## Product
A benchtop three-axis load-displacement tester. It presses keys, buttons and touch screens at taught points and records force against travel.

## Who needs it
- An integrator fits it out for one customer's test room, with that customer's jigs, probe tips, camera and PC.
- The customer now tests with hand gauges, and results vary with the operator.

## What it must do
- Reach any point of a 400 x 300 mm area centred on the work table, on surfaces 20 to 100 mm above it.
- Press with up to 100 N, at 2 to 150 mm/min.
- Move between points at 200 mm/s across and 50 mm/s up and down.
- Carry 10 kg of jig and sample on the table.
- Resolve 0.002 mm and 0.01 N. At 100 N the travel curve must be true to 0.02 mm anywhere in the area.

## What it must fit
- Jigs: M5 threads, 55 mm apart across and 65 mm front to back.
- Probe tips with an M4 stud.
- A 0.2 kg camera beside the probe, on four M3 screws in a 33 mm square.
- 230 V, 400 W at most, through an IEC C14 inlet. Data by a 4-pole M12 plug.
- Bench space 850 wide, 900 deep and 950 high, with all motion and the status light but without cords. Mass 90 kg at most.

## Safety and surroundings
- The front is open and loaded by hand. The pressing axis may never exceed 160 N, even if the controller fails.
- No fingertip may reach the drives (ISO 13857).
- An emergency stop removes drive power, and the head must not drop.
- Three-colour status light.
- Indoor use, with dust, dropped screws and the odd drip.
- The electrics can be serviced without lifting the machine.

## Volume and maker
- 60 a year.
- The maker has a general machine and sheet-metal shop with coating, welding and electronics assembly. Its suppliers cover castings, mouldings, extrusions, grinding and motion parts.

## Design

## What a press asks of the machine

The probe pushes 100 N down, so the head is pushed 100 N up. The table then carries that and 10 kg, about 200 N. These loads are small for metal parts. The difficulty is that every bit of give is recorded as key travel, so stiffness sets the sizes.

The fast moves size the drives. I estimate the laden table at 19 kg and the travelling head at 7 kg. At 5 m/s² they need 95 N and 35 N.

## Moving the table under a fixed bridge

A bridge moving over a fixed table would keep the sample still. But its columns and beam weigh about 17 kg before any drive is added, and both feet must run in step. A fixed bridge leaves only the table and head to move.

A single arm from one column would open up one side. It must reach 490 mm to the far edge of the area. A beam held at both ends splits the torque and twists over 290 mm at most, so it twists 3.4 times less. The bridge wins.

The head crosses 400 mm and the table travels 350 mm. The probe covers 153 mm to one side of the table's middle and 197 mm to the other. The area needs only 150; the rest brings the table out toward the operator for loading.

## Flat plates for the frame

Frame plate, beam and columns are 6061 aluminium. In steel they would add over 50 kg and break the mass limit.

The beam is a plate 16 thick and 199 high. The probe hangs 113 mm in front of its middle. Half of the 11.3 N m goes to each end: 5,650 x 290 / (26,000 x 258,000) = 0.00024 rad, or 0.03 mm at the probe. A box beam would twist far less. The plate takes rail seats and end faces in one set-up and leaves both sides open for the drive, so I accept the twist and correct for it.

The columns stand on the frame plate and pass through the deck without touching it. Sheet metal carries no test force.

## Belts to travel, a screw to press

X and Y only move to a point and hold it. A screw of 4 mm lead would need 3,000 rpm for 200 mm/s. A 3 mm pitch belt on 20-tooth pulleys, driven through a 2:1 reduction belt, moves 30 mm a motor turn and needs 400 rpm.

The table's rated 100 N asks 100 x 0.03 / (2π) = 0.48 N m of a 1.2 N m stepper. The carriage's 120 N asks 0.57 N m of a 2 N m stepper. Those are holding torques, so the margin at 400 rpm must be tested. Each long belt is set to 60 N a run. With the table near its driven pulley, 95 N of drive can leave the short run slack. Before release the tension must go up or the acceleration down; tooth jump is then to be tested.

Each belt axis runs on two 15 mm profile rails with four blocks. An encoder on the idler shaft reports what the belt really did.

Z both presses and measures. On a belt pulley of 60 mm a turn, 4,000 counts would give 0.015 mm each. On a ground ball screw of 4 mm lead they give 0.001 mm. Pressing with 100 N takes 100 x 0.004 / (2π x 0.9) = 0.07 N m from a 0.32 N m servo. An angular-contact pair takes the thrust, and a power-off brake holds the slide.

That servo could push over 400 N steadily and over 800 N at its peak, far too much for an open machine. The drive's torque limit must therefore be locked at 0.09 N m: 127 N from the screw and 18 N of weight with the camera, about 145 N in all.

## A slender tongue and a protected load cell

The slide's 52 x 12 mm tongue comes down through the unit's end plate. The probe stands 36 mm in front of its middle. Over 146 mm of free length, 3,600 x 146 / (69,000 x 7,488) = 0.001 rad, or 0.04 mm at the probe. A flat plate could grow by less than 4 mm before it meets the ball nut's flange; I keep 12 mm and correct for the give.

The 10 kgf cell gives 0.1 mm at full load and is safe to 150%, about 147 N. A nut on the probe holder meets a disc on the cell's rim after 0.12 mm, at about 120 N.

Cell, tongue and beam give about 0.17 mm together, before the table's share. The give is therefore mapped on a gauge block and taken off each curve.

## A table above a closed deck

Two risers join the saddle to the table. Their 10 mm necks pass slit rubber lips in the deck, and a gutter under each slot catches what gets through. Above the deck each riser widens to a head 360 x 60 x 13, which ribs the 10 mm table. The heads clear the slot frames' screws by 1.6 mm. The necks stop 25 mm short of the slot ends, which leaves room for a finger.

A finger can also push the lips aside, so the Y belt runs under a cover of its own, with a 4 mm slot for the belt clamp and closed ends. The saddle is milled 4 mm thinner above it. At 100 N that adds 2,250 x 40 x 45 / 69,000 x (1 / 5,973 - 1 / 20,160) = 0.007 mm of give, which is mapped with the rest.

## Making sixty a year

Sixty sets do not repay casting patterns or press tools, and castings would still need their seats milled. Pieces that locate rails, bearings or the ball screw are milled from 6061 plate and need cutter radii in their pockets. Covers are laser-cut and folded, mostly in DC01 steel with powder coat, and need open bends. Shafts and probe parts are turned in 303 stainless steel. One bearing housing and one pulley shaft serve all four shaft positions.

Rails, ball screw, belts, motors, encoders, cell, drives, supplies and light are bought.

## Cables and the stop circuit

Power cables and the Z encoder's climb the left column, sensor and cell cables the right. A cable chain over the beam carries six leads to the head.

The stop button drops a two-channel safety relay. This opens two contactors in series, the servo's safe-torque-off inputs and the brake's supply. Logic power stays on.

## Building and servicing it

The frame plate is built up first with the Y axis. The shell drops over it, the finished bridge is lowered through the deck and bolted from below, and the Z unit and head follow.

The base electrics lie on a drawer behind a hatch in the right wall. It slides out while the machine stands, and needs free bench on that side.

## Check against the brief

The spring seat, the yielding mounts, the Y reduction belt's cover, the silicone bead, the light curtain and the screens named below are not yet in the model that follows. All of them hold up its release, the belt's cover unless it is proved needless.

- **Area:** met, 400 mm by 153 and 197 mm from the table's middle.
- **Surface height:** met as drawn, 15.5 to 115.5 mm. Thinner samples need a jig. The spring seat named below may lower the tip by 15.5 mm at most.
- **100 N press:** met with 0.07 N m of the 0.09 N m limit, though 2% above the cell's rated 98 N; its accuracy there is to be tested. Smooth motion at 2 mm/min is to be tested.
- **Speeds, and 10 kg on the table:** up and down met, as 50 mm/s is 750 of the servo's 3,000 rpm. Across not shown: the steppers' torque at 400 rpm is to be tested with the 10 kg on.
- **Resolution:** travel met at 0.001 mm. Force would be 300 N / 65,536, about 5 mN, with a 16-bit converter; converter and noise are to be tested.
- **0.02 mm after correction:** to be tested.
- **Jigs, probe tips, camera, mains and data:** met, with M5 at 55 x 65 mm, an M4 socket, four M3 in a 33 mm square, a C14 inlet and a 4-pole M12. The camera plate is held by countersunk screws, as raised heads would need 2 mm spacers under the camera.
- **Space:** met as drawn, 732 x 812 x 864 mm; still open with the light curtain and screens. The table sweeps 121 mm behind the base.
- **Mass:** met as drawn, on an estimate of 70 to 79 kg. That leaves 11 kg for the curtain and screens; to be weighed.
- **400 W:** to be tested. The supplies and servo total 375 W of output before losses. At 50 mm/s the torque limit holds the servo to 0.09 x 79 = 7 W, which leaves 118 W for losses.
- **160 N limit:** missed. A steady push stays at 145 N by calculation, but only while the servo drive keeps its limit. A failed drive could pass 800 N, so the trip named below must work without it. And at 50 mm/s rotor and screw, about 0.000008 kg m², hold 0.025 J. When the probe hits something hard, with 0.17 mm of give at 100 N, that alone makes √(2 x 0.025 x 590,000) = 170 N, before the motor's push is added. A spring seat over the load cell, preloaded above 100 N, must yield and trip the stop circuit, and so must the mounts of the cell guard and camera bracket beside it, with all three together below 160 N. The seat's stroke, give and height have to be worked out.
- **Fingertips:** not shown for the Y reduction belt. It lies under the frame plate, about 160 mm round its edge from the gutters. ISO 13857 asks 850 mm behind a long slot 20 to 30 mm wide, and the deck's are 24 mm. The belt needs a cover, not in the model yet, or proof that gutters and ribs stop a hand. The rest is met by the sizes. Both long belts have covers with a 4 mm slot, and 4 mm stays open beside the Z unit's end plate. The beam cover runs on behind the X encoder, where a notch would leave 17 mm open. Its tabs reach into the X motor's fluted corners and leave 2.8 mm, where a square window would leave 12 mm. One corner keeps a 6.8 mm slot for the motor's leads. ISO 13857 asks for 20 mm behind such a slot, and the nearest belt lies 34 mm behind it.
- **Dust, screws and drips:** to be tested. The deck has 0.8 mm gaps round the columns, which need a bead of soft silicone, not in the model yet, once the bridge is bolted down.
- **Stop, held head, status light and service:** met by design. The slide's 18 N asks 18 x 0.004 / (2π) = 0.011 N m of a 0.32 N m brake. The stop circuit is to be tested.

The weak spots are these:
- At 100 N the probe tip also swings forward by roughly 0.3 mm. The customer must say whether the samples allow it; if not, the table must follow.
- Nothing protects the cell when the probe is struck sideways. It needs a side stop, or a spring seat that also yields sideways.
- The camera plate hangs 40 mm above the tip's level, as at 10 mm tall neighbours of a key could hit it. A camera that reaches below its plate takes from that room.
- A 2 mm tip can injure below 145 N, and carriage and table can pinch a hand. The integrator's risk assessment must cover both. A light curtain across the front must cut drive power when a hand reaches in, with fixed screens on the other sides. Stopping distance and bench space have to be worked out.
- The lips stay open where the risers park, and only the gutters protect there.

design.py (build123d, millimetres) builds the pieces and their assembly, and ends with product, the parts list, where each made piece names the folder of its shop programs. Its other words: bodies: what moves as one, the first standing still; joins: how the copies of a body hold; joints: a tree, each at 0 in the pose drawn; flexible: thin and springy; stops: copies that meet at the end of a range; loops: pins that close a linkage; couples: gears, screws, belts and cables; cables: drawn only; order: each copy with the way it comes from, and how far; show: about six seconds of the product at work; limp: a chain's hinge; bends: pressed aside as the other moves; carries: the load of its use; yearly: how many are made in a year; spec: the ratings, loads, sizes and flows of such a product; drives: what moves each axis; tools: tool points with their payload; unit: two parts of one bought reducer or screw; tolerances: datums, sizes and fits that matter, by piece. Part 1 of 5:

FILE: design.py
"""Benchtop three-axis load-displacement tester: a Y table on the base, an X carriage on the bridge, a Z slide with load cell and probe."""
import math
from collections import Counter
from functools import cache

from build123d import *
from build123d.topology import SkipClean


# ---------------------------------------------------------------- standards
THIN, SHEET, STRIP, THICK = 1.21, 1.52, 2.66, 3.04  # 18, 16, 12 and 11 gauge
PITCH = {3: 0.5, 4: 0.7, 5: 0.8, 8: 1.25, 10: 1.5}
CLEAR = {3: 3.4, 4: 4.5, 5: 5.5, 8: 9, 10: 11}  # ISO 273 medium
CBORE = {3: (6.5, 3.4), 4: (8, 4.4), 5: (9.5, 5.4), 8: (14, 8.6)}  # for ISO 4762 heads
CAP_HEAD = {3: (5.5, 2.5), 4: (7, 3), 5: (8.5, 4), 8: (13, 6)}  # diameter, key
SMALL_KEY = {3: 2, 4: 2.5, 5: 3}
DOWEL_D, DOWEL_L, DOWEL_SLOT = 6, 20, (6.02, 2)  # the second dowel of a joint stands in a slot: width, free length
STANDOFF_D, STANDOFF_H = {3: 4.2, 4: 7.1}, 8
CLINCH = {3: (4.2, 6.3, 1.5), 4: (5.4, 7.9, 2)}  # self-clinching nuts: hole, body, height
LEAD_IN = 0.5
EDGE_BREAK, FINGER_D = 0.25, 12  # milled edges are chamfered, and the cut edges of large panels brushed

# ---------------------------------------------------------------- base: y = 0 is the rear wall
BASE_W, BASE_D, BASE_H, FOOT_H = 680, 620, 145, 25
DECK_Z, MID_Y = FOOT_H + BASE_H, BASE_D / 2
DECK_OPENING, DECK_COVER = (490, 552), (532, 576)
POST_X, POST_Y, POST_H = 258, 270, 45
SLOT_X, SLOT, SLOT_FRAME = 125, (24, 512), (52, 532)
LIP_T, LIP_SLIT = 1, (1, 480)  # the lips part round a riser's neck and close behind it
GUTTER, GUTTER_X, GUTTER_SCREWS = (520, 36, 22), 122, (-180, 0, 180)
RIB, RIB_T, RIB_X = (12, 540), 4.76, 19.5
RIB_SCREWS = [(0, 85 * k) for k in range(-3, 4)]
SLOT_SCREWS = [(x, y) for x in (-RIB_X, RIB_X) for _, y in RIB_SCREWS]
FOOT_X, FOOT_D, BAR_Y = 300, 48, 278
PLATE_T = 16  # frame plate and beam
FRAME_Z = DECK_Z - SHEET - POST_H
FRAME_W, FRAME_D, SPINE_W, FRAME_BAY = 660, 584, 280, (-98, 240)
BAR_L, BAR_T, BAR_H = 630, 20, 80
BAR_SCREWS, PAN_SCREWS = (-285, -130, 130, 285), (-240, 0, 240)
BAR_Z = FRAME_Z - PLATE_T - BAR_H
PAN_T, PAN_GAP = 2.28, 1
SKIRT_LUG, SKIRT_LUG_HOLE, SKIRT_LUG_X = (40, 15), 9, (-200, 0, 200)
SKIRT_X, SKIRT_Y = (side / 2 - SHEET - SKIRT_LUG_HOLE for side in (BASE_W, BASE_D))
SKIRT_LUGS = {0: [(x, -SKIRT_Y) for x in SKIRT_LUG_X], 180: [(x, SKIRT_Y) for x in SKIRT_LUG_X], -90: [(-SKIRT_X, y) for y in (-60, 170)]}  # by turn
HATCH_WAY, HATCH = (366, 82), (404, 101)  # width, height above the shell's rim
HATCH_SCREWS = [(-193, 40), (193, 40), (-193, 117), (0, 117), (193, 117)]
RECESS_Y, RECESS_Z, RECESS, RECESS_DEPTH = 280, 107, (116, 104), 12
PANEL = (90, 98)  # on the recess floor, x toward the rear and y up
PANEL_X, PANEL_SCREWS = -5, [(x, y) for x in (-40, 30) for y in (-43.5, 43.5)]
SWITCH_AT, SWITCH_CUT = (-11, 18.5), (22, 30)  # KCD4 rocker
INLET_AT, INLET_CUT = (-13, -18.5), (27.5, 31.5)  # IEC 60320 C14 with fuse drawer
SOCKET_AT, SOCKET_D = (19, 25), 12  # M12 x 1 panel socket
SHELL_STUD_AT, PANEL_STUD_AT = (47, -25), (19, -12)
RATING_AT, RATING, RATING_T, RATING_RIVETS, RIVET_D = (559, 133), (94, 56), 0.61, (86, 48), 2.5
STOP_AT, STOP_D = (-292, 550), 22  # IEC 60947-5-1, 22 mm
RESET_AT = (STOP_AT[0], 146)  # in the front wall
BLANK_AT, BLANK_D, BLANK_HOLE = (303, 17), 12, 9.5
FAN_AT, FAN, FAN_T, FAN_HOLES = (70, 74), 60, 25, 50  # on the hatch

# ---------------------------------------------------------------- bridge
SPAN, COLUMN_T, COLUMN_Y, TOP_Z = 580, 35, (80, 202), 752
BEAM_Y, BEAM_Z, BEAM_H = 158, 651, 199
BEAM_MID = BEAM_Y - PLATE_T / 2
BEAM_SCREWS, BEAM_DOWELS, BEAM_SINK = (-56, -20, 20, 56), (-88, 88), 20
COLUMN_X = (SPAN + COLUMN_T) / 2
COLUMN_SCREWS, COLUMN_DOWEL = (101, 178), 194
CHANNEL_Y, CHANNEL_W, CHANNEL_DEPTH, CHANNEL_TOP, CHANNEL_WINDOW = 127, 26, 24, 744, 38
STRIP_Y, STRIP_SCREWS = (109, 157.5), [(149, z) for z in (200, 360, 520, 651)]
COVER_Y, COVER_SCREWS = 75, (-255, -128, 128, 255)
COVER_TOP = BEAM_Z + BEAM_H / 2 + SHEET
VENT_X, VENT_COUNT, VENT_PITCH, VENT_D = -137, 22, 7.2, 4
MOTOR_WINDOW, MOTOR_WAIST, MOTOR_LEADS = 62, 44, 26  # tabs reach into the motor's fluted corners, but leave room for its leads
GUARD_X, GUARD_D, GUARD_H, GUARD_LIP = (30, 304), 53, 30, 8.5
GUARD_FOOT, GUARD_SCREWS = 150, [(165, 89), (270, 89)]
GROMMET_X, GROMMET, GROMMET_SLIT = 118, (34, 38), (106, 114)  # the cables slip out by the slit when the cover comes off
SADDLES = [*[(x, -52.5) for x in (228, 124, 20, -60)], (120, 88.5)]  # wire saddles
LIGHT_Y, LIGHT_Z, LIGHT_OUT, LIGHT_D, LIGHT_BASE_D, KNUCKLE_D = 175, 727, 39, 48, 54, 36
LIGHT_STEM, LIGHT_BODY, LENS_H, LIGHT_RING, LIGHT_CAP = 29, 52, 36, 6, 9
LIGHT_SCREWS = [(5, 19), (5, -19), (19.5, 0)]
BUZZER_SLOT, BUZZER_SLOTS = (1.5, 9), (-4, 0, 4)

# ---------------------------------------------------------------- belt axes X and Y
# Each has a frame on its plate's rail side: x along the travel toward the driven end, z out of the plate.
OVERTRAVEL, TRIP = 6, 0.7  # past the end of travel: the buffers, and where the limit sensors switch; the laden table stops in 4
X_TRAVEL, X_NOW, X_GAUGE, X_BLOCKS, X_PULLEYS, X_RAIL = 400, -75, 140, 63, 507, (560, 10)
Y_TRAVEL, Y_NOW, Y_GAUGE, Y_BLOCKS, Y_PULLEYS, Y_RAIL = 350, -175, 160, 100, 450, (540, 9)
X_AXIS = Plane((0, BEAM_Y, BEAM_Z), x_dir=(1, 0, 0), z_dir=(0, 1, 0)).location
Y_AXIS = Plane((0, MID_Y, FRAME_Z), x_dir=(0, -1, 0), z_dir=(0, 0, 1)).location
SEAT = 1  # depth of the datum grooves
# Profile rails: width, height, hole pitch, screw, counterbore and its depth. Blocks: width, length, steel length, underside, top, hole square, thread depth.
RAIL_15, BLOCK_15 = (15, 15, 60, 4, 7.5, 5.3), (34, 61.4, 39.4, 4.3, 28, 26, 5)  # HGH15CA
RAIL_12, BLOCK_12 = (12, 8, 25, 3, 6, 4.5), (27, 45.4, 32.4, 3, 13, 20, 3.5)  # MGN12H
RIDE = BLOCK_15[4] - SEAT
NIPPLE = (6, 5.3, 20)  # a block's grease nipple: diameter, length, height
BUFFER = (15, 10, 4)  # diameter, height, stud; struck end-on
STOP_BLOCK, STOP_BLOCK_SCREWS, Y_BUFFERS = (15, 62, 41), [(0, -23), (0, 23)], [(-10, 33), (10, 33)]
BELT_PITCH, BELT_W, BELT_BACK, BELT_TOOTH, PITCH_LINE = 3, 15, 1.2, 1.2, 0.38  # HTD 3M
PULLEY_TEETH, WHEEL_TEETH, HUB_D, HUB_H, PULLEY_W, FLANGE_T = 20, 40, 18, 8, 16.5, 1
PULLEY_MID = HUB_H + FLANGE_T + PULLEY_W / 2
BELT_Z, REDUCTION_Z = 13.5, -40
X_REDUCTION, Y_REDUCTION = 83.45, 172.25  # centres for belts of 258 and 435
X_MOTOR_X = X_PULLEYS / 2 - X_REDUCTION
SHAFT_D, SHAFT_ENDS, SHAFT_COLLAR, SHAFT_PRESS = 8, (-57, 22), 11, 0.005  # k6 seats
FLAT, FLAT_W, FLATS = 0.5, 9.5, [z - PULLEY_MID + HUB_H / 2 for z in (BELT_Z, REDUCTION_Z)]  # for the set screws
BEARING_608, BEARING_686, BEARING_708 = (8, 12.5, 22, 7), (6, 8.2, 13, 5), (8, 12.5, 22, 14)  # bore, inner ring, outside, width
HOUSING, HOUSING_T, HOUSING_BOSS, HOUSING_BORE, BEARING_LIP = (44, 72), 10, (30, 11), 19, 18
HOUSING_SCREWS, TAKE_UP, END_PLAY = [(x, y) for x in (-10, 10) for y in (-29, 29)], 5, 0.2
TENSIONER, TENSIONER_SCREWS, JACK_GAP, JACK_Z, JACK_L = (12, 30, 12), (-9, 9), 3, 7.5, 20
HOUSING_BACK = -PLATE_T - HOUSING_T
BEARING_Z = (HOUSING_BACK, HOUSING_BACK + HOUSING_BORE - END_PLAY - BEARING_608[3])
CAP, CAP_HOLES = 44, 32.5  # the holes lie on the 46 mm circle of the encoder's tether
ENCODER_D, ENCODER_L, ENCODER_GAP, ENCODER_GLAND, TETHER_T = 38, 40, 10, 12, 0.4
NEMA, NEMA_HOLES, NEMA_PILOT, NEMA_FLANGE, NEMA_SHAFT = 56.4, 47.14, 38.1, 5, 24  # NEMA 23
X_MOTOR_L, Y_MOTOR_L = 76, 56
TIE_SCREWS, TIE_HEAD = [(24, 14), (-14, 24), (-24, -14), (14, -24)], (5, 1.5)
BRACKET, BRACKET_H, BRACKET_FEET, BRACKET_SCREWS = (64, 80), 43, 126, (36, 108)
MOTOR_PLATE, MOTOR_PLATE_SCREWS, MOTOR_WELL = (64, 110), (40, 88), (60, 66)
MOTOR_LIP, MOTOR_LIP_Y = (16, 18), -66  # for the jack screw, between the belt's runs
CLAMP_L, CLAMP_T, CLAMP_SCREWS, CLAMP_PLATE_T = 40, 12, (28, 19), 7.5
CLAMP_Y = round(PULLEY_TEETH * BELT_PITCH / (2 * math.pi) - PITCH_LINE, 2) + BELT_BACK
BELT_SQUEEZE, TOOTH_D = 0.25, 1.7
NECK_W, NECK_H, CLAMP_HEAD = 2, 4, 5.5  # the clamp's neck passes the belt cover; its head lies in the saddle or carriage
NECK_Y, CLAMP_TOP = CLAMP_Y + NECK_W / 2, RIDE - 1
CLAMP_POCKET, CLAMP_MID = (CLAMP_L + 8, CLAMP_T + 4), CLAMP_Y + CLAMP_T / 2
CLAMP_FIXING = [(x, CLAMP_MID + NECK_W / 2) for x in (-9, 9)]
FLAG_L, FLAG_Y = 80, CLAMP_Y + CLAMP_T + SHEET / 2
SENSOR_W, SENSOR_H, SENSOR_TAIL, SENSOR_FOOT, SENSOR_HOLES = 13.6, 15.5, 18, 3, [(9, -3.5), (9, 3.5)]  # EE-SX674
LEAD_HOLE = (-50, 32)  # x from the sensor's fork, y from the axis' middle
BELT_COVER, BELT_COVER_H, BELT_COVER_FEET = (576, 76), 29, 102
BELT_COVER_SLOT = 4  # ISO 13857 table 4: no fingertip enters
BELT_COVER_SCREWS = [(x, y) for x in (-240, -20, 20, 240) for y in (-46, 46)]
Y_COVER_L, Y_COVER_SCREWS = 496, [(x, y) for x in (-215, -20, 20, 215) for y in (-46, 46)]  # ends short of the buffers

# ---------------------------------------------------------------- table
SADDLE, SADDLE_T = (140, 274), 12
RISER_T, RISER_L, RISER_H, RISER_HEAD = 10, 100, 28.5, (360, 60, 13)
RISER_SCREWS, RISER_GRIP, TABLE_SCREWS = (-35, 0, 35), 17, (-170, -65, 65, 170)
TABLE_OFFSET = 25  # behind the saddle's middle, so that the probe reaches 150 to either side of the table's
TABLE, TABLE_T = 450, 10
TABLE_HOLES = [(65 * i, 55 * (j + 0.5)) for i in range(-3, 4) for j in range(-4, 4)]

# ---------------------------------------------------------------- Z unit: its pieces share the middle of the Z plate's lower rear edge as origin
CARRIAGE_T, Z_FOOT = 12, 464
Z_UNIT = Pos(X_NOW, BEAM_Y + RIDE + CARRIAGE_T, Z_FOOT)
CARRIAGE_MID = BEAM_Z - Z_FOOT
CARRIAGE, CARRIAGE_TAIL = (104, 180), (86, 36)  # the tail: width, lower end
EAR_X, EAR_H = (SPAN - X_TRAVEL) / 2 - OVERTRAVEL - BUFFER[1], 34  # its ears meet the buffers
Z_PLATE_W, Z_PLATE_T, Z_PLATE_H = 82, 12, 350
TAIL_SCREWS, Z_SPARE_HOLE = [(x, z) for x in (-30, 30) for z in (44, 61)], (0, 16)
Z_PLATE_SCREWS = [(x, z) for x in (-31, 31) for z in (250, 264)]
Z_TRAVEL, Z_LEAD, Z_GAUGE, Z_RAIL, Z_RAIL_MID, Z_BLOCKS = 100, 4, 50, (205, 8), 113, (137, 184)
Z_OVERTRAVEL = 2
SLIDE_Y, SLIDE_T = Z_PLATE_T - SEAT + BLOCK_12[4], 12
SLIDE_FACE = SLIDE_Y + SLIDE_T
SLIDE_W, SLIDE_Z, SLIDE_SINK = 79, (122, 206), 5
TONGUE_W, TONGUE_END = 52, -66
SCREW_Y, SCREW_D = 55, 12
SHELF_W, END_PLATE_T, END_PLATE_Y, END_SCREWS = 74, 10, 84, (-32, 0, 32)
SHELF_BACK, SHELF_FIT, SHELF_ROOM = Z_PLATE_T - 2, 0.04, 0.3  # end plate, thrust block and servo plate stand in pockets that line their bores up
THRUST_Z, SHELF_Y, SHELF_SCREWS = (218, 236), 78, (-20, 20)
SERVO_PLATE_W, SERVO_PLATE_Z = 54, (278, 288)
SERVO, SERVO_L, SERVO_PILOT, SERVO_SHAFT, SERVO_FLANGE = 40, 102, 30, 25, 5  # 40 mm flange, 46 mm bolt circle
SERVO_HOLES = [(s * CAP_HOLES / 2, s * CAP_HOLES / 2) for s in (-1, 1)]
SERVO_PLUGS = {"power": (6, 60), "encoder": (-6, 84)}
COLLAR_H, COUPLING, COUPLING_Z = 7, (20, 26), 249
THRUST_CAP_T, THRUST_NIP = 5, 0.8  # even a pair 0.5 under width stands proud of its block, so that the cap clamps it
THRUST_TOP = THRUST_Z[1] + THRUST_NIP
NUT_D, NUT_L, NUT_FLANGE, NUT_HOLES = 22, 35, (42, 30, 8), 22.6  # SFU1204, 32 mm bolt circle
NUT_BLOCK_Z, NUT_BLOCK_W, NUT_BLOCK_Y, NUT_BLOCK_SCREWS = (151.5, 169.5), (56, 31), 74, (-23, 23)
NUT_FOOT_Y = SLIDE_FACE + 8
NUT_MID = sum(NUT_BLOCK_Z) / 2
Z_FLAG, Z_FLAG_H, Z_FLAG_SCREWS = (-10, 27), 14, (-5, 5)
Z_SENSORS = (NUT_MID + Z_FLAG_H / 2 + TRIP, NUT_MID - Z_FLAG_H / 2 - Z_TRAVEL - TRIP)
Z_SENSOR_TAILS = (1, -1)  # each points away from the flag's way
SENSOR_BAR_Y, SENSOR_BAR_SCREWS = (58, 84), [(y, z) for y in (63, 72) for z in (END_PLATE_T / 2, sum(THRUST_Z) / 2)]
Z_STOP, Z_PAD, LOWER_STOPS, UPPER_STOPS = (7, 9), 1, [(-33, 30), (33, 30)], [(0, 30)]  # steel pins: across flats, height
Z_LEAD_HOLE, CELL_SOCKET = (30, 54), (4, 76)
Z_LEAD_WAYS = {"Z home": (-1.5, 2), "Z limit": (1, -2.5), "cell": (2, 1)}  # from the middle of that hole
TIE_W, TIE_T, TIE_LOCK, TIE_HOLE, TIE_Z = 2.5, 1, 4.5, 3, (65, 125, 185)  # cable ties on the sensor bar
Z_HOUSING_D, Z_HOUSING_H = 86, 400
Z_HOUSING_RETURN = 14
Z_HOUSING_SCREWS, POST_SIDE_SCREW = [(6, 17), (6, 200)], (-5, 378)
CHAIN_POST_Z, CHAIN_POST_SCREWS = (296, 385), [(-22, 338), (22, 338), (-30, 305), (30, 305)]
CABLE_PORT, CABLE_PORT_Z = (38, 18), 314
LANES = {"cell": (-13, 4), "earth": (-8.5, 2.5), "encoder": (-3, 5), "power": (4, 6), "Z home": (10, 2.5), "Z limit": (14, 2.5)}  # x in the port, diameter
BUNDLE_T, BUNDLE_W = LANES["cell"][1], LANES["cell"][1] + LANES["Z limit"][1]  # the two leads that are tied to the sensor bar
CHAIN_PLATE_T, CHAIN_PLATE_D, CHAIN_PLATE_SCREWS = 6, 120, (-24, 0, 24)
CHAIN_PLATE_Z = Z_HOUSING_H - CHAIN_PLATE_T

# ---------------------------------------------------------------- head, in the Z unit's frame
HEAD_W, ADAPTER_T, ADAPTER_H = 54, 10, 25
ADAPTER_Y = SLIDE_Y - ADAPTER_T
ADAPTER_SCREWS = [(-15.5, -55), (15.5, -55)]
GUARD_GAP, CELL_GUARD_H, CELL_GUARD_SINK = 6, 37, 7.5
CELL_GUARD_SCREWS = [(x, ADAPTER_Y + ADAPTER_T / 2) for x in (-14, 0, 14)]
ARM_X, ARM_T, ARM_Z = (-24, 41), 10, (-67, -44)
ARM_Y = ADAPTER_Y - ARM_T
SIDE_T, SIDE_D, SIDE_H = 6, 38, 40
SIDE_SCREWS = [(ARM_Y + ARM_T / 2, z) for z in (-62, -49)]
TERMINAL_AT = (30, -77)
SQUARE, SQUARE_AT, SQUARE_HOLES = 41, (52, -88), 33
SQUARE_SCREWS = [(ARM_X[1] + SIDE_T / 2, z) for z in (-80, -72)]
PROBE_Y, MOUNT_T, UPSTAND = 66, 12, (40, 10, 40)
MOUNT_SCREWS = [(x, TONGUE_END + z) for x in (-12, 12) for z in (22, 34)]
CELL_D, CELL_H, CELL_HOLES, CELL_RIM_HOLES, CELL_GLAND = 50, 44, 25.5, 27, (16, 7)  # the gland: height, length
CELL_Z = TONGUE_END - CELL_H
CELL_RECESS = (28, 2)
DISC_D, DISC_T, DISC_BORE, DISC_SPIGOT = 52, 6, 8.5, (CELL_RECESS[0] - 0.04, 1.2)
OVERLOAD_GAP = 0.12  # the stop nut is run up to the disc while the cell reads 120 N, and locked; 10 degrees are 14 N
HOLDER_D, HOLDER_L, HOLDER_STUD, HOLDER_FLATS = 8, 17.5, 7, (7, 3.4)
STOP_PITCH, STOP_THREAD, STOP_NUT = 0.5, 13, (11, 4)  # M8 x 0.5; the nuts: across flats, height
PROBE_D, PROBE_L, PROBE_CONE, PROBE_TIP, PROBE_STUD, PROBE_SOCKET = 7, 21, 5, 2, 6, 7.5

# ---------------------------------------------------------------- cable chain
LINK_PITCH, LINK_H, LINK_W, LINK_INNER, LINK_PIN, LINKS, LINK_BEND = 30, 21, 44, 32, 6, 17, (-1, 45)
CHAIN_Y, CHAIN_START, CHAIN_END = 103, 48, -38  # its first pin on the beam, its last pin from the carriage's middle
ANCHOR_L, ANCHOR_T, ANCHOR_PAD, ANCHOR_SCREWS, ANCHOR_BEND = 36, 3, 11, [(26, -10), (26, 10)], (-1, 8)
CHAIN_LOW, CHAIN_HIGH = COVER_TOP + ANCHOR_PAD, Z_FOOT + CHAIN_PLATE_Z - ANCHOR_PAD

# ---------------------------------------------------------------- electrics, placed from the middle of the base
# The tray is a drawer: it slides on the bottom pan, out through the right wall, with the hatch as its front.
TRAY_X, TRAY_W, TRAY_H = (-270, 330), 360, 13
TRAY_TOP = BAR_Z + TRAY_H
TRAY_TAB, TAB_SCREWS = (30, 26), [(y, TRAY_TOP + 16) for y in (-140, 140)]
TRAY_SCREWS, TRAY_POST_H = [(-258, y) for y in (-130, 130)], 16  # its far end slides under their washers
LEDGE, LEDGE_H, UNIT_EAR = 12, 16, (10, 3)  # terminal strips and fixing ears of the cased units
UNITS = {  # length, width, height; place; turn
    "Logic supply": ((97, 99, 30), (-60, 110), 0),
    "Motor supply": ((115, 215, 30), (70, 60), 0),
    "Servo drive": ((150, 130, 42), (-95, -82), 90),
    "Mains filter": ((66, 56, 30), (-210, -62), 180),
}
SUPPLIES = {  # thread and holes in the floors of the LRS-75 and LRS-200 cases, which take 3 mm of screw
    "Logic supply": (3, [(0, -27.5), (0, 27.5)]),
    "Motor supply": (4, [(x, y) for x in (-25, 25) for y in (-75, 75)]),
}
SUPPLY_HOLE = 4
STEP_DRIVE, STEP_DRIVE_HOLES, STEP_DRIVE_EAR = (118, 76, 34), [(-56, 6), (56, 6)], 3
Y_DRIVE_AT, X_DRIVE_X = (288, -50), -115
DIN_AT, DIN_L, DIN_SCREWS, TERMINALS_X, RELAY_X, CONTACTOR_X = (-195, 76), 190, (-88, 88), -64, -29, (12.5, 58.5)  # EN 60715 TH35
TERMINALS, RELAY, CONTACTOR = (31, 60, 45), (36, 90, 63), (45, 58, 64)
# Earth points, each in its own piece and for one wire.
TRAY_STUDS, HATCH_STUD_AT, DECK_STUD_AT, COVER_STUD_AT, HOOD_STUD_AT = [(-205, -150), (285, 110)], (110, 90), (-215, 90), (-140, 134), (30, 50)
BEAM_LUGS, Z_LUGS = [(-225, -51), (-205, -51)], [(-33, 322), (33, 322)]
EARTH_BAR, EARTH_BAR_AT, EARTH_BAR_SCREWS, EARTH_WAYS = (9, 90, 8), (125, -200), [(0, -39), (0, 39)], range(-28, 29, 8)
BOARD_T, BOARD_INSET = 1.6, 5
MOTION_BOARD, MOTION_AT = (160, 100), (195, -5)
MEASURING_BOARD, MEASURING_AT = (80, 56), (200, 125)
BOARD_PROPS = {MOTION_BOARD: [(-8, -24), (-8, 40)], MEASURING_BOARD: []}
MOTION_PLUGS = {
    "Z home": (-60, -43), "Z limit": (-45, -43), "X home": (-30, -43), "X limit": (-15, -43), "Y home": (0, -43), "Y limit": (15, -43),
    "light": (32, -43), "fan": (48, -43), "measuring": (-67, -12), "data": (-68, 12),
    "relay": (-61, 43), "supply": (-42, 43), "Z encoder": (-10, 31), "X drive": (12, 43), "Y drive": (35, 43), "Z drive": (58, 43),
}
MEASURING_PLUGS = {"cell": (0, -22), "motion": (0, 22)}


# ================================================================ features
WAY = {"X": Vector(1, 0, 0), "Y": Vector(0, 1, 0), "Z": Vector(0, 0, 1)}
UP, DOWN = (Align.CENTER, Align.CENTER, Align.MIN), (Align.CENTER, Align.CENTER, Align.MAX)
CENTRE, CUT, FLIP = [(0, 0)], Mode.SUBTRACT, Rot(180, 0, 0)


def across(size, middle=0):
    return middle - size / 2, middle + size / 2


def corners(length, width=None, at=(0, 0)):
    return [(x, y) for x in across(length, at[0]) for y in across(width or length, at[1])]


def plane(axis, level):
    return {"X": Plane.YZ.offset(level), "Y": Plane.XZ.offset(-level), "Z": Plane.XY.offset(level)}[axis]


def on(side, level, points=CENTRE):
    """Places on the face that looks toward side ("+Z", "-Y", ...), with z out of it; points give the other two coordinates."""
    out = WAY[side[1]] * (1 if side[0] == "+" else -1)
    return [Plane(plane(side[1], level).from_local_coords(p), x_dir=WAY["Y" if side[1] == "X" else "X"], z_dir=out).location for p in points]


def polygon(points):
    """A sketch through (x, y) or (x, y, corner radius)."""
    with BuildSketch() as sketch:
        with BuildLine():
            Polyline([p[:2] for p in points], close=True)
        make_face()
        for x, y, radius in (p for p in points if len(p) == 3):
            fillet(sketch.vertices().sort_by_distance((x, y))[0], radius)
    return sketch.sketch


def symmetric(half):
    """A sketch from its right half."""
    return polygon([*half, *[(-p[0], *p[1:]) for p in reversed(half)]])


def oblongs(size, radius=0, points=CENTRE):
    with BuildSketch() as sketch, Locations(*points):
        RectangleRounded(*size, radius) if radius else Rectangle(*size)
    return sketch.sketch


def slots(points, d, length, turn=0):
    with BuildSketch() as sketch, Locations(*points):
        SlotCenterToCenter(length, d, rotation=turn)
    return sketch.sketch


def discs(d, points=CENTRE):
    with BuildSketch() as sketch, Locations(*points):
        Circle(d / 2)
    return sketch.sketch


def hexagon(flats):
    with BuildSketch() as sketch:
        RegularPolygon(flats / 2, 6, major_radius=False)
    return sketch.sketch


def folded(path, t):
    """The section of a sheet with square bends of inside radius t; the metal lies left of the path."""
    ways = [(Vector(b) - Vector(a)).normalized() for a, b in zip(path, path[1:])]
    lefts = [Vector(-w.Y, w.X) * t for w in ways]
    near, far = [path[0]], [tuple(Vector(path[0]) + lefts[0])[:2]]
    for k, corner in enumerate(path[1:-1]):
        outside = ways[k].cross(ways[k + 1]).Z > 0
        near.append((*corner, 2 * t if outside else t))
        far.append((*tuple(Vector(corner) + lefts[k] + lefts[k + 1])[:2], t if outside else 2 * t))
    return polygon([*near, path[-1], tuple(Vector(path[-1]) + lefts[-1])[:2], *reversed(far)])


def channel(width, height, t):
    return folded([(-width / 2, height), (-width / 2, 0), (width / 2, 0), (width / 2, height)], t)


def hat(width, height, feet, t):
    return folded([(feet / 2, t), (width / 2, t), (width / 2, height), (-width / 2, height), (-width / 2, t), (-feet / 2, t)], t)


def prism(axis, span, sketch, mode=Mode.ADD):
    extrude(plane(axis, min(span)) * sketch, amount=abs(span[1] - span[0]), dir=WAY[axis], mode=mode)


def block(x, y, z, mode=Mode.ADD):
    with Locations((sum(x) / 2, sum(y) / 2, sum(z) / 2)):
        Box(abs(x[1] - x[0]), abs(y[1] - y[0]), abs(z[1] - z[0]), mode=mode)


def turned(profile):
    """A body of revolution about z from (diameter, z) corners."""
    revolve(Plane.XZ * polygon([(p[0] / 2, *p[1:]) for p in profile]), Axis.Z)


def pan(length, width, height, t, seam=0.25):
    """A sheet on z = 0 with four walls folded up, and closed corners."""
    prism("Y", across(width - 4 * t), channel(length, height, t))
    prism("X", across(length - 4 * t), channel(width, height, t))
    for s in (-1, 1):
        block(across(length), (s * width / 2, s * (width / 2 - t)), (2 * t + seam, height))
        block((s * length / 2, s * (length / 2 - t)), across(width - 2 * t - 2 * seam), (2 * t + seam, height))


def brush(panel, t, seam=None):
    """Breaks the cut edges of a panel t thick: outline, windows and the holes that a finger enters, but not those that lie in a seam."""
    def crosses(edge):
        return abs(edge.length - t) < 0.001

    cuts = [face for face in panel.faces() if any(map(crosses, face.edges())) and 2 * face.area < 1.01 * t * sum(edge.length for edge in face.edges())]
    rims = [edge for edge, faces in Counter(edge for face in cuts for edge in face.edges()).items() if faces == 1 and not crosses(edge)]
    chamfer([edge for edge in rims if not (edge.is_closed and 2 * edge.radius < FINGER_D or seam and seam(edge.center()))], EDGE_BREAK)


def boss(places, d, height):
    with Locations(*places):
        Cylinder(d / 2, height, align=UP)


def drill(places, d, depth):
    with Locations(*places):
        Cylinder(d / 2, depth, align=DOWN, mode=CUT)


def countersink(places, d, mouth):
    with Locations(*places):
        Cone(d / 2, mouth / 2, (mouth - d) / 2, align=DOWN, mode=CUT)


def seat(places, d, depth):
    """An H7 bore with its lead-in."""
    drill(places, d, depth)
    countersink(places, d, d + 2 * LEAD_IN)


def tap(places, m, depth, blind=True):
    drill(places, m, depth)
    if blind:
        drill(places, round(m - PITCH[m] + 0.01, 1), depth + 3 * PITCH[m])


def counterbore(places, m, through, sink=None):
    drill(places, CLEAR[m], through)
    drill(places, CBORE[m][0], sink or CBORE[m][1])


def shifted(points, x=0, y=0):
    return [(px + x, py + y) for px, py in points]


def row(xs, y):
    return [(x, y) for x in xs]


def rail_holes(rail, count):
    return [(k - (count - 1) / 2) * rail[2] for k in range(count)]


def block_holes(spread, gauge):
    return [p for at in corners(spread, gauge) for p in corners(BLOCK_15[5], at=at)]


def sensor_x(travel):
    return (travel + FLAG_L) / 2 + TRIP


def shelf_pocket(width, span):
    """Its sides centre a block and its upper wall squares it; the corners are relieved for the cutter."""
    size, middle = (width + SHELF_FIT, span[1] - span[0] + SHELF_ROOM), (0, (sum(span) - SHELF_ROOM) / 2)
    with BuildSketch() as sketch:
        add(oblongs(size, 0, [middle]))
        add(discs(5, corners(size[0] - 3.2, size[1] - 3.2, middle)))
    return sketch.sketch


def pulley_radius(teeth):
    return round(teeth * BELT_PITCH / (2 * math.pi) - PITCH_LINE, 2)


def unit_place(name):
    _, at, turn = UNITS[name]
    return Pos(*at) * Rot(0, 0, turn)


def unit_holes(name):
    return SUPPLIES[name][1] if name in SUPPLIES else row(across(UNITS[name][0][0] + UNIT_EAR[0]), LEDGE / 2)


def board_holes(size):
    return corners(size[0] - 2 * BOARD_INSET, size[1] - 2 * BOARD_INSET) + BOARD_PROPS[size]


def in_plan(place, points):
    return [tuple((place * Pos(*p)).position)[:2] for p in points]


MOTION_PLACE, MEASURING_PLACE, Y_DRIVE_PLACE = (Pos(*at) * Rot(0, 0, turn) for at, turn in ((MOTION_AT, -90), (MEASURING_AT, 180), (Y_DRIVE_AT, 90)))
DIN_PLACE = Pos(*DIN_AT) * Rot(0, 0, 90)
UNIT_SCREWS = {name: in_plan(unit_place(name), unit_holes(name)) for name in UNITS}
EAR_SCREWS = [p for name in UNITS if name not in SUPPLIES for p in UNIT_SCREWS[name]]
BOARD_SCREWS = in_plan(MOTION_PLACE, board_holes(MOTION_BOARD)) + in_plan(MEASURING_PLACE, board_holes(MEASURING_BOARD))
TRAY_NUTS = in_plan(Y_DRIVE_PLACE, STEP_DRIVE_HOLES) + in_plan(DIN_PLACE, row(DIN_SCREWS, 0))
COVER_NUTS = GUARD_SCREWS + shifted(ANCHOR_SCREWS, CHAIN_START, CHAIN_Y)
SENSOR_NUTS = [(NUT_BLOCK_Y + SHEET / 2 + y, z + s * x) for z, s in zip(Z_SENSORS, Z_SENSOR_TAILS) for x, y in SENSOR_HOLES]
POSTS = corners(2 * POST_X, 2 * POST_Y)
SKIRT_SCREWS = sum(SKIRT_LUGS.values(), [])
STOP_BLOCK_X = (Y_TRAVEL + SADDLE[0] + STOP_BLOCK[0]) / 2 + OVERTRAVEL + BUFFER[1]
X_BUFFERS = [(BEAM_Y + RIDE + CARRIAGE_T / 2, z) for z in across(X_GAUGE, BEAM_Z)]
# Where the jack screws bear, on the back of each axis' plate, with x toward their blocks: at the idler's housing, then at the motor's mount.
Y_JACKS = [Pos((HOUSING[0] - Y_PULLEYS) / 2, 0), Pos(Y_PULLEYS / 2, Y_REDUCTION + MOTOR_LIP_Y) * Rot(0, 0, -90)]
X_JACKS = [Pos((HOUSING[0] - X_PULLEYS) / 2, 0), *[Pos(X_MOTOR_X + BRACKET[0] / 2, y) for y in across(BRACKET[1] - THICK)]]
TENSIONER_HOLES = [(JACK_GAP + TENSIONER[0] / 2, y) for y in TENSIONER_SCREWS]
HUB_SCREW, ENCODER_SCREW = on("+X", HUB_D / 2, [(0, HUB_H / 2)]), on("+X", HUB_D / 2, [(0, 5.5)])


def belt_axis_seats(travel, gauge, pulleys, rail, jacks):
    """What both belt axes need in their plate: rail seats, the jackshaft's pilot, the idler's slot, and holes for tensioners and sensors."""
    drill(on("+Z", 0, [(pulleys / 2, 0)]), HOUSING_BOSS[0] + 0.2, PLATE_T)
    prism("Z", (-PLATE_T, 0), slots([(-pulleys / 2, 0)], HOUSING_BOSS[0] + 0.3, TAKE_UP), CUT)
    tap(on("-Z", -PLATE_T, [p for jack in jacks for p in in_plan(jack, TENSIONER_HOLES)]), 4, 10)
    for s in (-1, 1):
        prism("Z", (-SEAT, 0), oblongs((rail[0] + 14, RAIL_15[0] + 3), 7, [(0, s * (gauge + 3) / 2)]), CUT)
        tap(on("+Z", -SEAT, row(rail_holes(RAIL_15, rail[1]), s * gauge / 2)), 4, 8)
        tap(on("-Z", -PLATE_T, shifted(HOUSING_SCREWS, s * pulleys / 2)), 5, 10.5)
        tap(on("+Z", 0, [(s * (sensor_x(travel) + x), FLAG_Y + y) for x, y in SENSOR_HOLES]), 3, 6)
        drill(on("+Z", 0, [(s * (sensor_x(travel) + LEAD_HOLE[0]), LEAD_HOLE[1])]), 9, PLATE_T)


# ================================================================ base
def make_base_shell(brushed=True):
    """Drawn deck down, so that y runs toward the rear; the corner seams are welded and dressed."""
    with BuildPart() as shell:
        pan(BASE_W, BASE_D, BASE_H, SHEET)
        prism("Z", (0, SHEET), oblongs(DECK_OPENING, 8), CUT)
        column = (COLUMN_T + 1.6, COLUMN_Y[1] - COLUMN_Y[0] + 1.6)
        prism("Z", (0, SHEET), oblongs(column, 1, row((-COLUMN_X, COLUMN_X), MID_Y - sum(COLUMN_Y) / 2)), CUT)
        drill(on("-Z", 0, POSTS), 6, SHEET)
        drill(on("-Z", 0, [(STOP_AT[0], MID_Y - STOP_AT[1])]), STOP_D + 0.4, SHEET)
        prism("X", (-BASE_W / 2, SHEET - BASE_W / 2), oblongs(RECESS, 1, [(MID_Y - RECESS_Y, DECK_Z - RECESS_Z)]), CUT)
        drill(on("-X", -BASE_W / 2, corners(*RATING_RIVETS, (MID_Y - RATING_AT[0], DECK_Z - RATING_AT[1]))), RIVET_D + 0.2, SHEET)
        drill(on("-Z", 0, [(BLANK_AT[0], MID_Y - BLANK_AT[1])]), BLANK_HOLE, SHEET)
        drill(on("-Y", -BASE_D / 2, [(RESET_AT[0], DECK_Z - RESET_AT[1])]), STOP_D + 0.4, SHEET)
        prism("X", (BASE_W / 2 - SHEET, BASE_W / 2), oblongs((HATCH_WAY[0], 2 * HATCH_WAY[1]), 2, [(0, BASE_H)]), CUT)
        drill(on("+X", BASE_W / 2, [(-y, DECK_Z - z) for y, z in HATCH_SCREWS]), CLINCH[4][0], SHEET)
        if brushed:
            brush(shell, SHEET, seam=lambda at: math.dist((abs(at.X), abs(at.Y)), (BASE_W / 2 - SHEET, BASE_D / 2 - SHEET)) < SHEET / 3)
    return shell.part


@cache
def make_skirt_lug():
    """Welded inside the shell's rim and screwed to the bottom pan"""
    with BuildPart() as lug:
        half, inner = SKIRT_LUG[0] / 2, SKIRT_LUG[1] - SKIRT_LUG_HOLE
        prism("Z", (0, THICK), symmetric([(half, -SKIRT_LUG_HOLE), (half, inner, 3)]))
        tap(on("+Z", THICK), 4, THICK, blind=False)
    return lug.part


def make_service_hatch(brushed=True):
    """The drawer's front, with the fan's grille; x = 0 lies on the shell"""
    with BuildPart() as hatch:
        prism("X", (0, SHEET), oblongs(HATCH, 4, [(0, FOOT_H + HATCH[1] / 2)]))
        grille = [(i * VENT_PITCH, j * VENT_PITCH) for i in range(-3, 4) for j in range(-3, 4) if math.hypot(i, j) < 3.7]
        drill(on("+X", SHEET, shifted(grille, *FAN_AT) + HATCH_SCREWS + TAB_SCREWS), 5, SHEET)
        drill(on("+X", SHEET, corners(FAN_HOLES, at=FAN_AT)), CLEAR[4], SHEET)
        drill(on("+X", SHEET, [HATCH_STUD_AT]), 4, SHEET)
        if brushed:
            brush(hatch, SHEET)
            countersink(on("+X", SHEET, shifted(grille, *FAN_AT)), 5, 5 + 2 * EDGE_BREAK)
    return hatch.part


def make_inlet_recess():
    with BuildPart() as recess:
        pan(RECESS[0] + 2 * SHEET, RECESS[1] + 2 * SHEET, RECESS_DEPTH, SHEET)
        prism("Z", (0, SHEET), oblongs((66, 76), 3), CUT)
        drill(on("+Z", SHEET, PANEL_SCREWS), CLINCH[3][0], SHEET)
        drill(on("+Z", SHEET, [SHELL_STUD_AT]), 4, SHEET)
    return recess.part


def make_inlet_panel():
    with BuildPart() as panel:
        prism("Z", (0, SHEET), oblongs(PANEL, 2, [(PANEL_X, 0)]))
        prism("Z", (0, SHEET), oblongs(SWITCH_CUT, 0, [SWITCH_AT]), CUT)
        prism("Z", (0, SHEET), oblongs(INLET_CUT, 0, [INLET_AT]), CUT)
        drill(on("+Z", SHEET, [SOCKET_AT]), SOCKET_D + 0.4, SHEET)
        drill(on("+Z", SHEET, PANEL_SCREWS), CLEAR[3], SHEET)
        drill(on("+Z", SHEET, [PANEL_STUD_AT]), 4, SHEET)
    return panel.part


def make_rating_plate(brushed=True):
    with BuildPart() as plate:
        prism("Z", (0, RATING_T), oblongs(RATING, 3))
        drill(on("+Z", RATING_T, corners(*RATING_RIVETS)), RIVET_D + 0.2, RATING_T)
        if brushed:
            brush(plate, RATING_T)
    return plate.part


def make_deck_cover(brushed=True):
    with BuildPart() as cover:
        prism("Z", (0, SHEET), oblongs(DECK_COVER, 4))
        prism("Z", (0, SHEET), oblongs(SLOT, 2, row((-SLOT_X, SLOT_X), 0)), CUT)
        drill(on("+Z", SHEET, POSTS), 6, SHEET)
        drill(on("+Z", SHEET, shifted(SLOT_SCREWS, -SLOT_X) + shifted(SLOT_SCREWS, SLOT_X)), 3.6, SHEET)
        drill(on("+Z", SHEET, [DECK_STUD_AT]), 4, SHEET)
        if brushed:
            brush(cover, SHEET)
    return cover.part


@cache
def make_deck_rib():
    """Welded under the deck cover along a slot; it also takes the slot frame's screws"""
    with BuildPart() as rib:
        prism("Z", (-RIB_T, 0), oblongs(RIB, 2))
        tap(on("+Z", 0, RIB_SCREWS), 3, RIB_T, blind=False)
    return rib.part


@cache
def make_slot_frame(brushed=True):
    with BuildPart() as frame:
        prism("Z", (0, THIN), oblongs(SLOT_FRAME, 2))
        prism("Z", (0, THIN), oblongs(SLOT, 2), CUT)
        drill(on("+Z", THIN, SLOT_SCREWS), 3.6, THIN)
        if brushed:
            brush(frame, THIN)
    return frame.part


@cache
def make_dust_lip():
    """Relieved under the parked table, so that the rubber takes no set while the machine stands"""
    with BuildPart() as lip:
        prism("Z", (0, LIP_T), oblongs((SLOT_FRAME[0] - 2, SLOT_FRAME[1] - 2), 2))
        prism("Z", (0, LIP_T), slots(CENTRE, *LIP_SLIT, turn=90), CUT)
        prism("Z", (0, LIP_T), slots([(0, -Y_NOW)], RISER_T, RISER_L - RISER_T, turn=90), CUT)
        drill(on("+Z", LIP_T, SLOT_SCREWS), 3.6, LIP_T)
    return lip.part


@cache
def make_gutter():
    """Lies under a deck slot and keeps what gets past the lips from the electrics"""
    with BuildPart() as gutter:
        pan(*GUTTER, THIN)
        drill(on("+Z", THIN, row(GUTTER_SCREWS, 0)), 3.8, THIN)
    return gutter.part


def make_frame_plate():
    """In the Y axis' frame: x runs toward the rear."""
    with BuildPart() as plate:
        rear, front, edge, spine = -FRAME_BAY[0], -FRAME_BAY[1], FRAME_W / 2, SPINE_W / 2
        side = [(FRAME_D / 2, edge, 6), (rear, edge, 6), (rear, spine, 20), (front, spine, 20), (front, edge, 6), (-FRAME_D / 2, edge, 6)]
        prism("Z", (-PLATE_T, 0), polygon(side + [(x, -y, r) for x, y, r in reversed(side)]))
        belt_axis_seats(Y_TRAVEL, Y_GAUGE, Y_PULLEYS, Y_RAIL, Y_JACKS)
        tap(on("+Z", 0, Y_COVER_SCREWS), 3, 6)
        prism("Z", (-PLATE_T, 0), oblongs(MOTOR_WELL, 7, [(Y_PULLEYS / 2, Y_REDUCTION)]), CUT)
        tap(on("-Z", -PLATE_T, corners(*MOTOR_PLATE_SCREWS, (Y_PULLEYS / 2, Y_REDUCTION))), 5, 10)
        tap(on("+Z", 0, corners(2 * POST_Y, 2 * POST_X)), 5, 10)
        tap(on("+Z", 0, shifted(EARTH_BAR_SCREWS, *EARTH_BAR_AT)), 4, 10)
        seat(on("+Z", 0, [(MID_Y - COLUMN_DOWEL, -COLUMN_X)]), DOWEL_D, PLATE_T)
        prism("Z", (-DOWEL_L / 2 - 1, 0), slots([(MID_Y - COLUMN_DOWEL, COLUMN_X)], *DOWEL_SLOT, turn=90), CUT)
        for s in (-1, 1):
            way = (MID_Y - CHANNEL_Y, s * (SPAN / 2 + COLUMN_T - CHANNEL_DEPTH / 2 - 2))
            prism("Z", (-PLATE_T, 0), oblongs((CHANNEL_W + 2, CHANNEL_DEPTH + 2), 7, [way]), CUT)
            counterbore(on("+Z", 0, [(s * BAR_Y, y) for y in BAR_SCREWS]), 8, PLATE_T)
            drill(on("+Z", 0, [(MID_Y - y, s * COLUMN_X) for y in COLUMN_SCREWS]), CLEAR[8], PLATE_T)
            tap(on("+Z", 0, shifted(STOP_BLOCK_SCREWS, s * STOP_BLOCK_X)), 5, 11)
            tap(on("+Z", 0, row(GUTTER_SCREWS, s * GUTTER_X)), 3, 6)
    return plate.part


@cache
def make_cross_bar():
    with BuildPart() as bar:
        prism("Y", across(BAR_T), oblongs((BAR_L, BAR_H), 2, [(0, BAR_H / 2)]))
        prism("Y", across(BAR_T), oblongs((104, 52), 12, row((-195, -65, 65, 195), BAR_H / 2)), CUT)
        tap(on("+Z", BAR_H, row(BAR_SCREWS, 0)), 8, 15)
        tap(on("-Z", 0, row((-FOOT_X, FOOT_X), 0)), 10, 20)
        tap(on("-Z", 0, row(PAN_SCREWS, 0)), 4, 8)
    return bar.part


def make_bottom_pan(brushed=True):
    """It passes over the feet, so that it comes off while the machine stands."""
    with BuildPart() as bottom:
        inset = 2 * (SHEET + PAN_GAP)
        prism("Z", (0, PAN_T), oblongs((BASE_W - inset, BASE_D - inset), 3))
        drill(on("+Z", PAN_T, corners(2 * FOOT_X, 2 * BAR_Y)), FOOT_D + 2, PAN_T)
        drill(on("+Z", PAN_T, row(PAN_SCREWS, -BAR_Y) + row(PAN_SCREWS, BAR_Y)), 5, PAN_T)
        drill(on("+Z", PAN_T, SKIRT_SCREWS), 5.5, PAN_T)
        drill(on("+Z", PAN_T, TRAY_SCREWS), STANDOFF_D[4], PAN_T)
        prism("Z", (0, PAN_T), slots(row(range(-240, -59, 12), -220), 4, 40, turn=90), CUT)  # air inlet
        if brushed:
            brush(bottom, PAN_T)
    return bottom.part


def make_electrics_tray():
    """z = 0 is its top; two runners are folded down, and two tabs for the hatch up."""
    with BuildPart() as tray:
        half, front = TRAY_W / 2, BASE_W / 2
        prism("X", TRAY_X, folded([(half, -TRAY_H), (half, 0), (-half, 0), (-half, -TRAY_H)], PAN_T))
        for y, z in TAB_SCREWS:
            prism("Y", across(TRAY_TAB[0], y), folded([(TRAY_X[1], -PAN_T), (front, -PAN_T), (front, TRAY_TAB[1])], PAN_T))
            drill(on("+X", front, [(y, z - TRAY_TOP)]), CLINCH[4][0], PAN_T)
        for x, y in TRAY_SCREWS:
            fork = [(TRAY_X[0], -8), (TRAY_X[0] + 5, -4), (x + 6, -4, 3), (x + 6, 4, 3), (TRAY_X[0] + 5, 4), (TRAY_X[0], 8)]
            prism("Z", (-PAN_T, 0), polygon([(u, y + v, *radius) for u, v, *radius in fork]), CUT)
        for name, (m, _) in SUPPLIES.items():
            drill(on("+Z", 0, UNIT_SCREWS[name]), m + 0.8, PAN_T)
        drill(on("+Z", 0, BOARD_SCREWS), STANDOFF_D[3], PAN_T)
        drill(on("+Z", 0, TRAY_STUDS), 4, PAN_T)
        drill(on("+Z", 0, TRAY_NUTS), CLINCH[3][0], PAN_T)
        drill(on("+Z", 0, EAR_SCREWS), CLINCH[4][0], PAN_T)
    return tray.part


def make_board(size):
    with BuildPart() as board:
        prism("Z", (0, BOARD_T), oblongs(size))
        drill(on("+Z", BOARD_T, board_holes(size)), 3.2, BOARD_T)
    return board.part


def make_motion_board():
    return make_board(MOTION_BOARD)


def make_measuring_board():
    return make_board(MEASURING_BOARD)

# ================================================================ bridge
def make_column(side):
    """x = 0 is the inner face; side is -1 for the left column, which carries the tower light."""
    (inner, outer), face = ("-X", "+X")[::side], side * COLUMN_T
    with BuildPart() as column:
        block((0, face), COLUMN_Y, (FRAME_Z, TOP_Z))
        chamfer(column.edges().filter_by(Axis.Z), 1.5)
        lo, hi = across(CHANNEL_W, CHANNEL_Y)
        prism("X", (face, face - side * CHANNEL_DEPTH), polygon([(lo, 0), (hi, 0), (hi, CHANNEL_TOP, 7), (lo, CHANNEL_TOP, 7)]), CUT)
        prism("X", (0, face), oblongs((CHANNEL_W, CHANNEL_WINDOW), 7, [(CHANNEL_Y, CHANNEL_TOP - CHANNEL_WINDOW / 2)]), CUT)
        counterbore(on(outer, face, [(BEAM_MID, BEAM_Z + z) for z in BEAM_SCREWS]), 8, COLUMN_T, BEAM_SINK)
        seat(on(inner, 0, [(BEAM_MID, BEAM_Z + BEAM_DOWELS[0])]), DOWEL_D, DOWEL_L / 2 + 1)
        prism("X", (0, side * (DOWEL_L / 2 + 1)), slots([(BEAM_MID, BEAM_Z + BEAM_DOWELS[1])], *DOWEL_SLOT, turn=90), CUT)
        tap(on(inner, 0, X_BUFFERS), 4, 8)
        tap(on("-Z", FRAME_Z, [(face / 2, y) for y in COLUMN_SCREWS]), 8, 17)
        seat(on("-Z", FRAME_Z, [(face / 2, COLUMN_DOWEL)]), DOWEL_D, DOWEL_L / 2 + 1)
        tap(on(outer, face, STRIP_SCREWS), 3, 6.5)
        if side < 0:
            prism("X", (face, face + 7), slots([((CHANNEL_Y + LIGHT_Y) / 2, LIGHT_Z)], 8, LIGHT_Y - CHANNEL_Y), CUT)  # the light's lead
            tap(on(outer, face, shifted(LIGHT_SCREWS, LIGHT_Y, LIGHT_Z)), 4, 8)
    return column.part


def make_left_column():
    return make_column(-1)


def make_right_column():
    return make_column(1)


def make_strip(side, brushed):
    """Covers a column's cable channel and beam screws; x = 0 lies on the column."""
    outer = "+X" if side > 0 else "-X"
    with BuildPart() as strip:
        block((0, side * STRIP), STRIP_Y, (DECK_Z + 1, TOP_Z))
        drill(on(outer, side * STRIP, STRIP_SCREWS), CLEAR[3], STRIP)
        countersink(on(outer, side * STRIP, STRIP_SCREWS), CLEAR[3], 6.72)  # ISO 10642 M3
        if side < 0:
            drill(on(outer, -STRIP, [(LIGHT_Y, LIGHT_Z)]), LIGHT_BASE_D + 1, STRIP)
        if brushed:
            brush(strip, STRIP)
    return strip.part


def make_left_strip(brushed=True):
    return make_strip(-1, brushed)


def make_right_strip(brushed=True):
    return make_strip(1, brushed)


def make_beam():
    """In the X axis' frame: y runs downward."""
    with BuildPart() as beam:
        block(across(SPAN), across(BEAM_H), (-PLATE_T, 0))
        belt_axis_seats(X_TRAVEL, X_GAUGE, X_PULLEYS, X_RAIL, X_JACKS)
        tap(on("+Z", 0, BELT_COVER_SCREWS), 3, 6)
        tap(on("-Z", -PLATE_T, corners(*BRACKET_SCREWS, (X_MOTOR_X, 0))), 5, 10)
        tap(on("-Z", -PLATE_T, shifted(STEP_DRIVE_HOLES, X_DRIVE_X) + SADDLES), 3, 6)
        tap(on("-Z", -PLATE_T, BEAM_LUGS), 4, 9)
        for end, edge, s in (("-X", "-Y", -1), ("+X", "+Y", 1)):
            tap(on(end, s * SPAN / 2, row(BEAM_SCREWS, -PLATE_T / 2)), 8, 17)
            seat(on(end, s * SPAN / 2, row(BEAM_DOWELS, -PLATE_T / 2)), DOWEL_D, DOWEL_L / 2 + 1)
            tap(on(edge, s * BEAM_H / 2, row(COVER_SCREWS, -PLATE_T / 2)), 3, 6)
    return beam.part


def make_beam_cover(brushed=True):
    """z = 0 is the middle of the beam."""
    with BuildPart() as cover:
        top, rim = BEAM_H / 2 + SHEET, BEAM_Y - 2
        rear = (COVER_Y, COVER_Y + SHEET)
        prism("X", across(SPAN - 2), folded([(rim, top), (COVER_Y, top), (COVER_Y, -top), (rim, -top)], SHEET))
        block(across(MOTOR_WINDOW, X_MOTOR_X), rear, across(MOTOR_WAIST), CUT)
        block(across(MOTOR_WAIST, X_MOTOR_X), rear, across(MOTOR_WINDOW), CUT)
        block((X_MOTOR_X, X_MOTOR_X + MOTOR_LEADS), rear, (-MOTOR_WINDOW / 2, 0), CUT)
        drill(on("+Z", top, row(COVER_SCREWS, BEAM_MID)), 3.8, 2 * top)
        drill(on("+Z", top, COVER_NUTS), CLINCH[3][0], SHEET)
        drill(on("+Z", top, [COVER_STUD_AT]), 4, SHEET)
        block(GROMMET_SLIT, (CHAIN_Y, rim), (top - SHEET, top), CUT)
        prism("Z", (top - SHEET, top), oblongs(GROMMET, 5, [(GROMMET_X, CHAIN_Y)]), CUT)
        if brushed:
            brush(cover, SHEET)
        with SkipClean(), Locations(*on("-Y", COVER_Y, [(VENT_X, 0)])), GridLocations(VENT_PITCH, VENT_PITCH, VENT_COUNT, VENT_COUNT):
            Cylinder(VENT_D / 2, 4 * SHEET, mode=CUT)
            if brushed:
                Cone(VENT_D / 2 - EDGE_BREAK, VENT_D / 2 + 3 * EDGE_BREAK, 4 * EDGE_BREAK, mode=CUT)
    return cover.part


def make_chain_guard(brushed=True):
    """z = 0 lies on the beam cover."""
    with BuildPart() as guard:
        front = COVER_Y + GUARD_D
        section = [(front, GUARD_H - GUARD_LIP), (front, GUARD_H), (COVER_Y, GUARD_H), (COVER_Y, 0), (COVER_Y + 20, 0)]
        prism("X", GUARD_X, folded(section, SHEET))
        block((GUARD_X[0], GUARD_FOOT), (COVER_Y, front), (0, 4), CUT)
        block((GUARD_X[0], GUARD_FOOT - 0.5), (COVER_Y, COVER_Y + SHEET), (0, 4))
        drill(on("-Z", 0, GUARD_SCREWS), 3.8, SHEET)
        drill(on("+Z", GUARD_H, GUARD_SCREWS), 7, SHEET)  # for screw and key
        if brushed:
            brush(guard, SHEET)
    return guard.part


def make_belt_cover(side, brushed):
    """Each half comes off with the carriage at the other end; the slot is too narrow for a finger."""
    with BuildPart() as cover:
        prism("X", (side * 0.5, side * BELT_COVER[0] / 2), hat(BELT_COVER[1], BELT_COVER_H, BELT_COVER_FEET, THIN))
        way = slots([(0, NECK_Y)], BELT_COVER_SLOT, X_TRAVEL + 2 * OVERTRAVEL + CLAMP_L + 8)
        prism("Z", (BELT_COVER_H - THIN, BELT_COVER_H), way, CUT)
        drill(on("+Z", THIN, BELT_COVER_SCREWS), 3.8, THIN)
        if brushed:
            brush(cover, THIN)
    return cover.part


def make_left_belt_cover(brushed=True):
    return make_belt_cover(-1, brushed)


def make_right_belt_cover(brushed=True):
    return make_belt_cover(1, brushed)


def make_y_belt_cover(side):
    """In the Y axis' frame, with its end folded down; side is -1 for the front half, which slides in over the belt clamp's neck."""
    with BuildPart() as cover:
        end, high = Y_COVER_L / 2, BELT_COVER_H
        prism("X", across(Y_COVER_L - 4 * THIN), hat(BELT_COVER[1], high, BELT_COVER_FEET, THIN))
        prism("Y", across(BELT_COVER[1] - 4 * THIN), folded([(end, 0.5), (end, high), (-end, high), (-end, 0.5)], THIN))
        way = slots([(0, NECK_Y)], BELT_COVER_SLOT, Y_TRAVEL + 2 * OVERTRAVEL + CLAMP_L + 8)
        prism("Z", (high - THIN, high), way, CUT)
        drill(on("+Z", THIN, Y_COVER_SCREWS), 3.8, THIN)
        block((side * 0.5, side * end), across(BELT_COVER_FEET), (0, high), Mode.INTERSECT)
    return cover.part


def make_front_belt_cover():
    return make_y_belt_cover(-1)


def make_rear_belt_cover():
    return make_y_belt_cover(1)


# ================================================================ belt drives
@cache
def make_bearing_housing():
    """z = 0 lies on the back of the plate; the boss stands in the jackshaft's pilot, or slides in the idler's slot."""
    with BuildPart() as housing:
        prism("Z", (-HOUSING_T, 0), oblongs(HOUSING, 3))
        boss(on("+Z", 0), *HOUSING_BOSS)
        drill(on("-Z", -HOUSING_T), BEARING_LIP, HOUSING_T + HOUSING_BOSS[1])
        seat(on("-Z", -HOUSING_T), BEARING_608[2], HOUSING_BORE)
        prism("Z", (-HOUSING_T, 0), slots(HOUSING_SCREWS, CLEAR[5], TAKE_UP), CUT)
        tap(on("-Z", -HOUSING_T, corners(CAP_HOLES)), 3, 6)
    return housing.part


@cache
def make_bearing_cap():
    with BuildPart() as cap:
        prism("Z", (0, SHEET), oblongs((CAP, CAP), 3))
        drill(on("+Z", SHEET), BEARING_LIP, SHEET)
        drill(on("+Z", SHEET, corners(CAP_HOLES)), CLEAR[3], SHEET)
    return cap.part


def shaft_flat(span):
    block((SHAFT_D / 2 - FLAT, SHAFT_D), across(SHAFT_D), span, CUT)
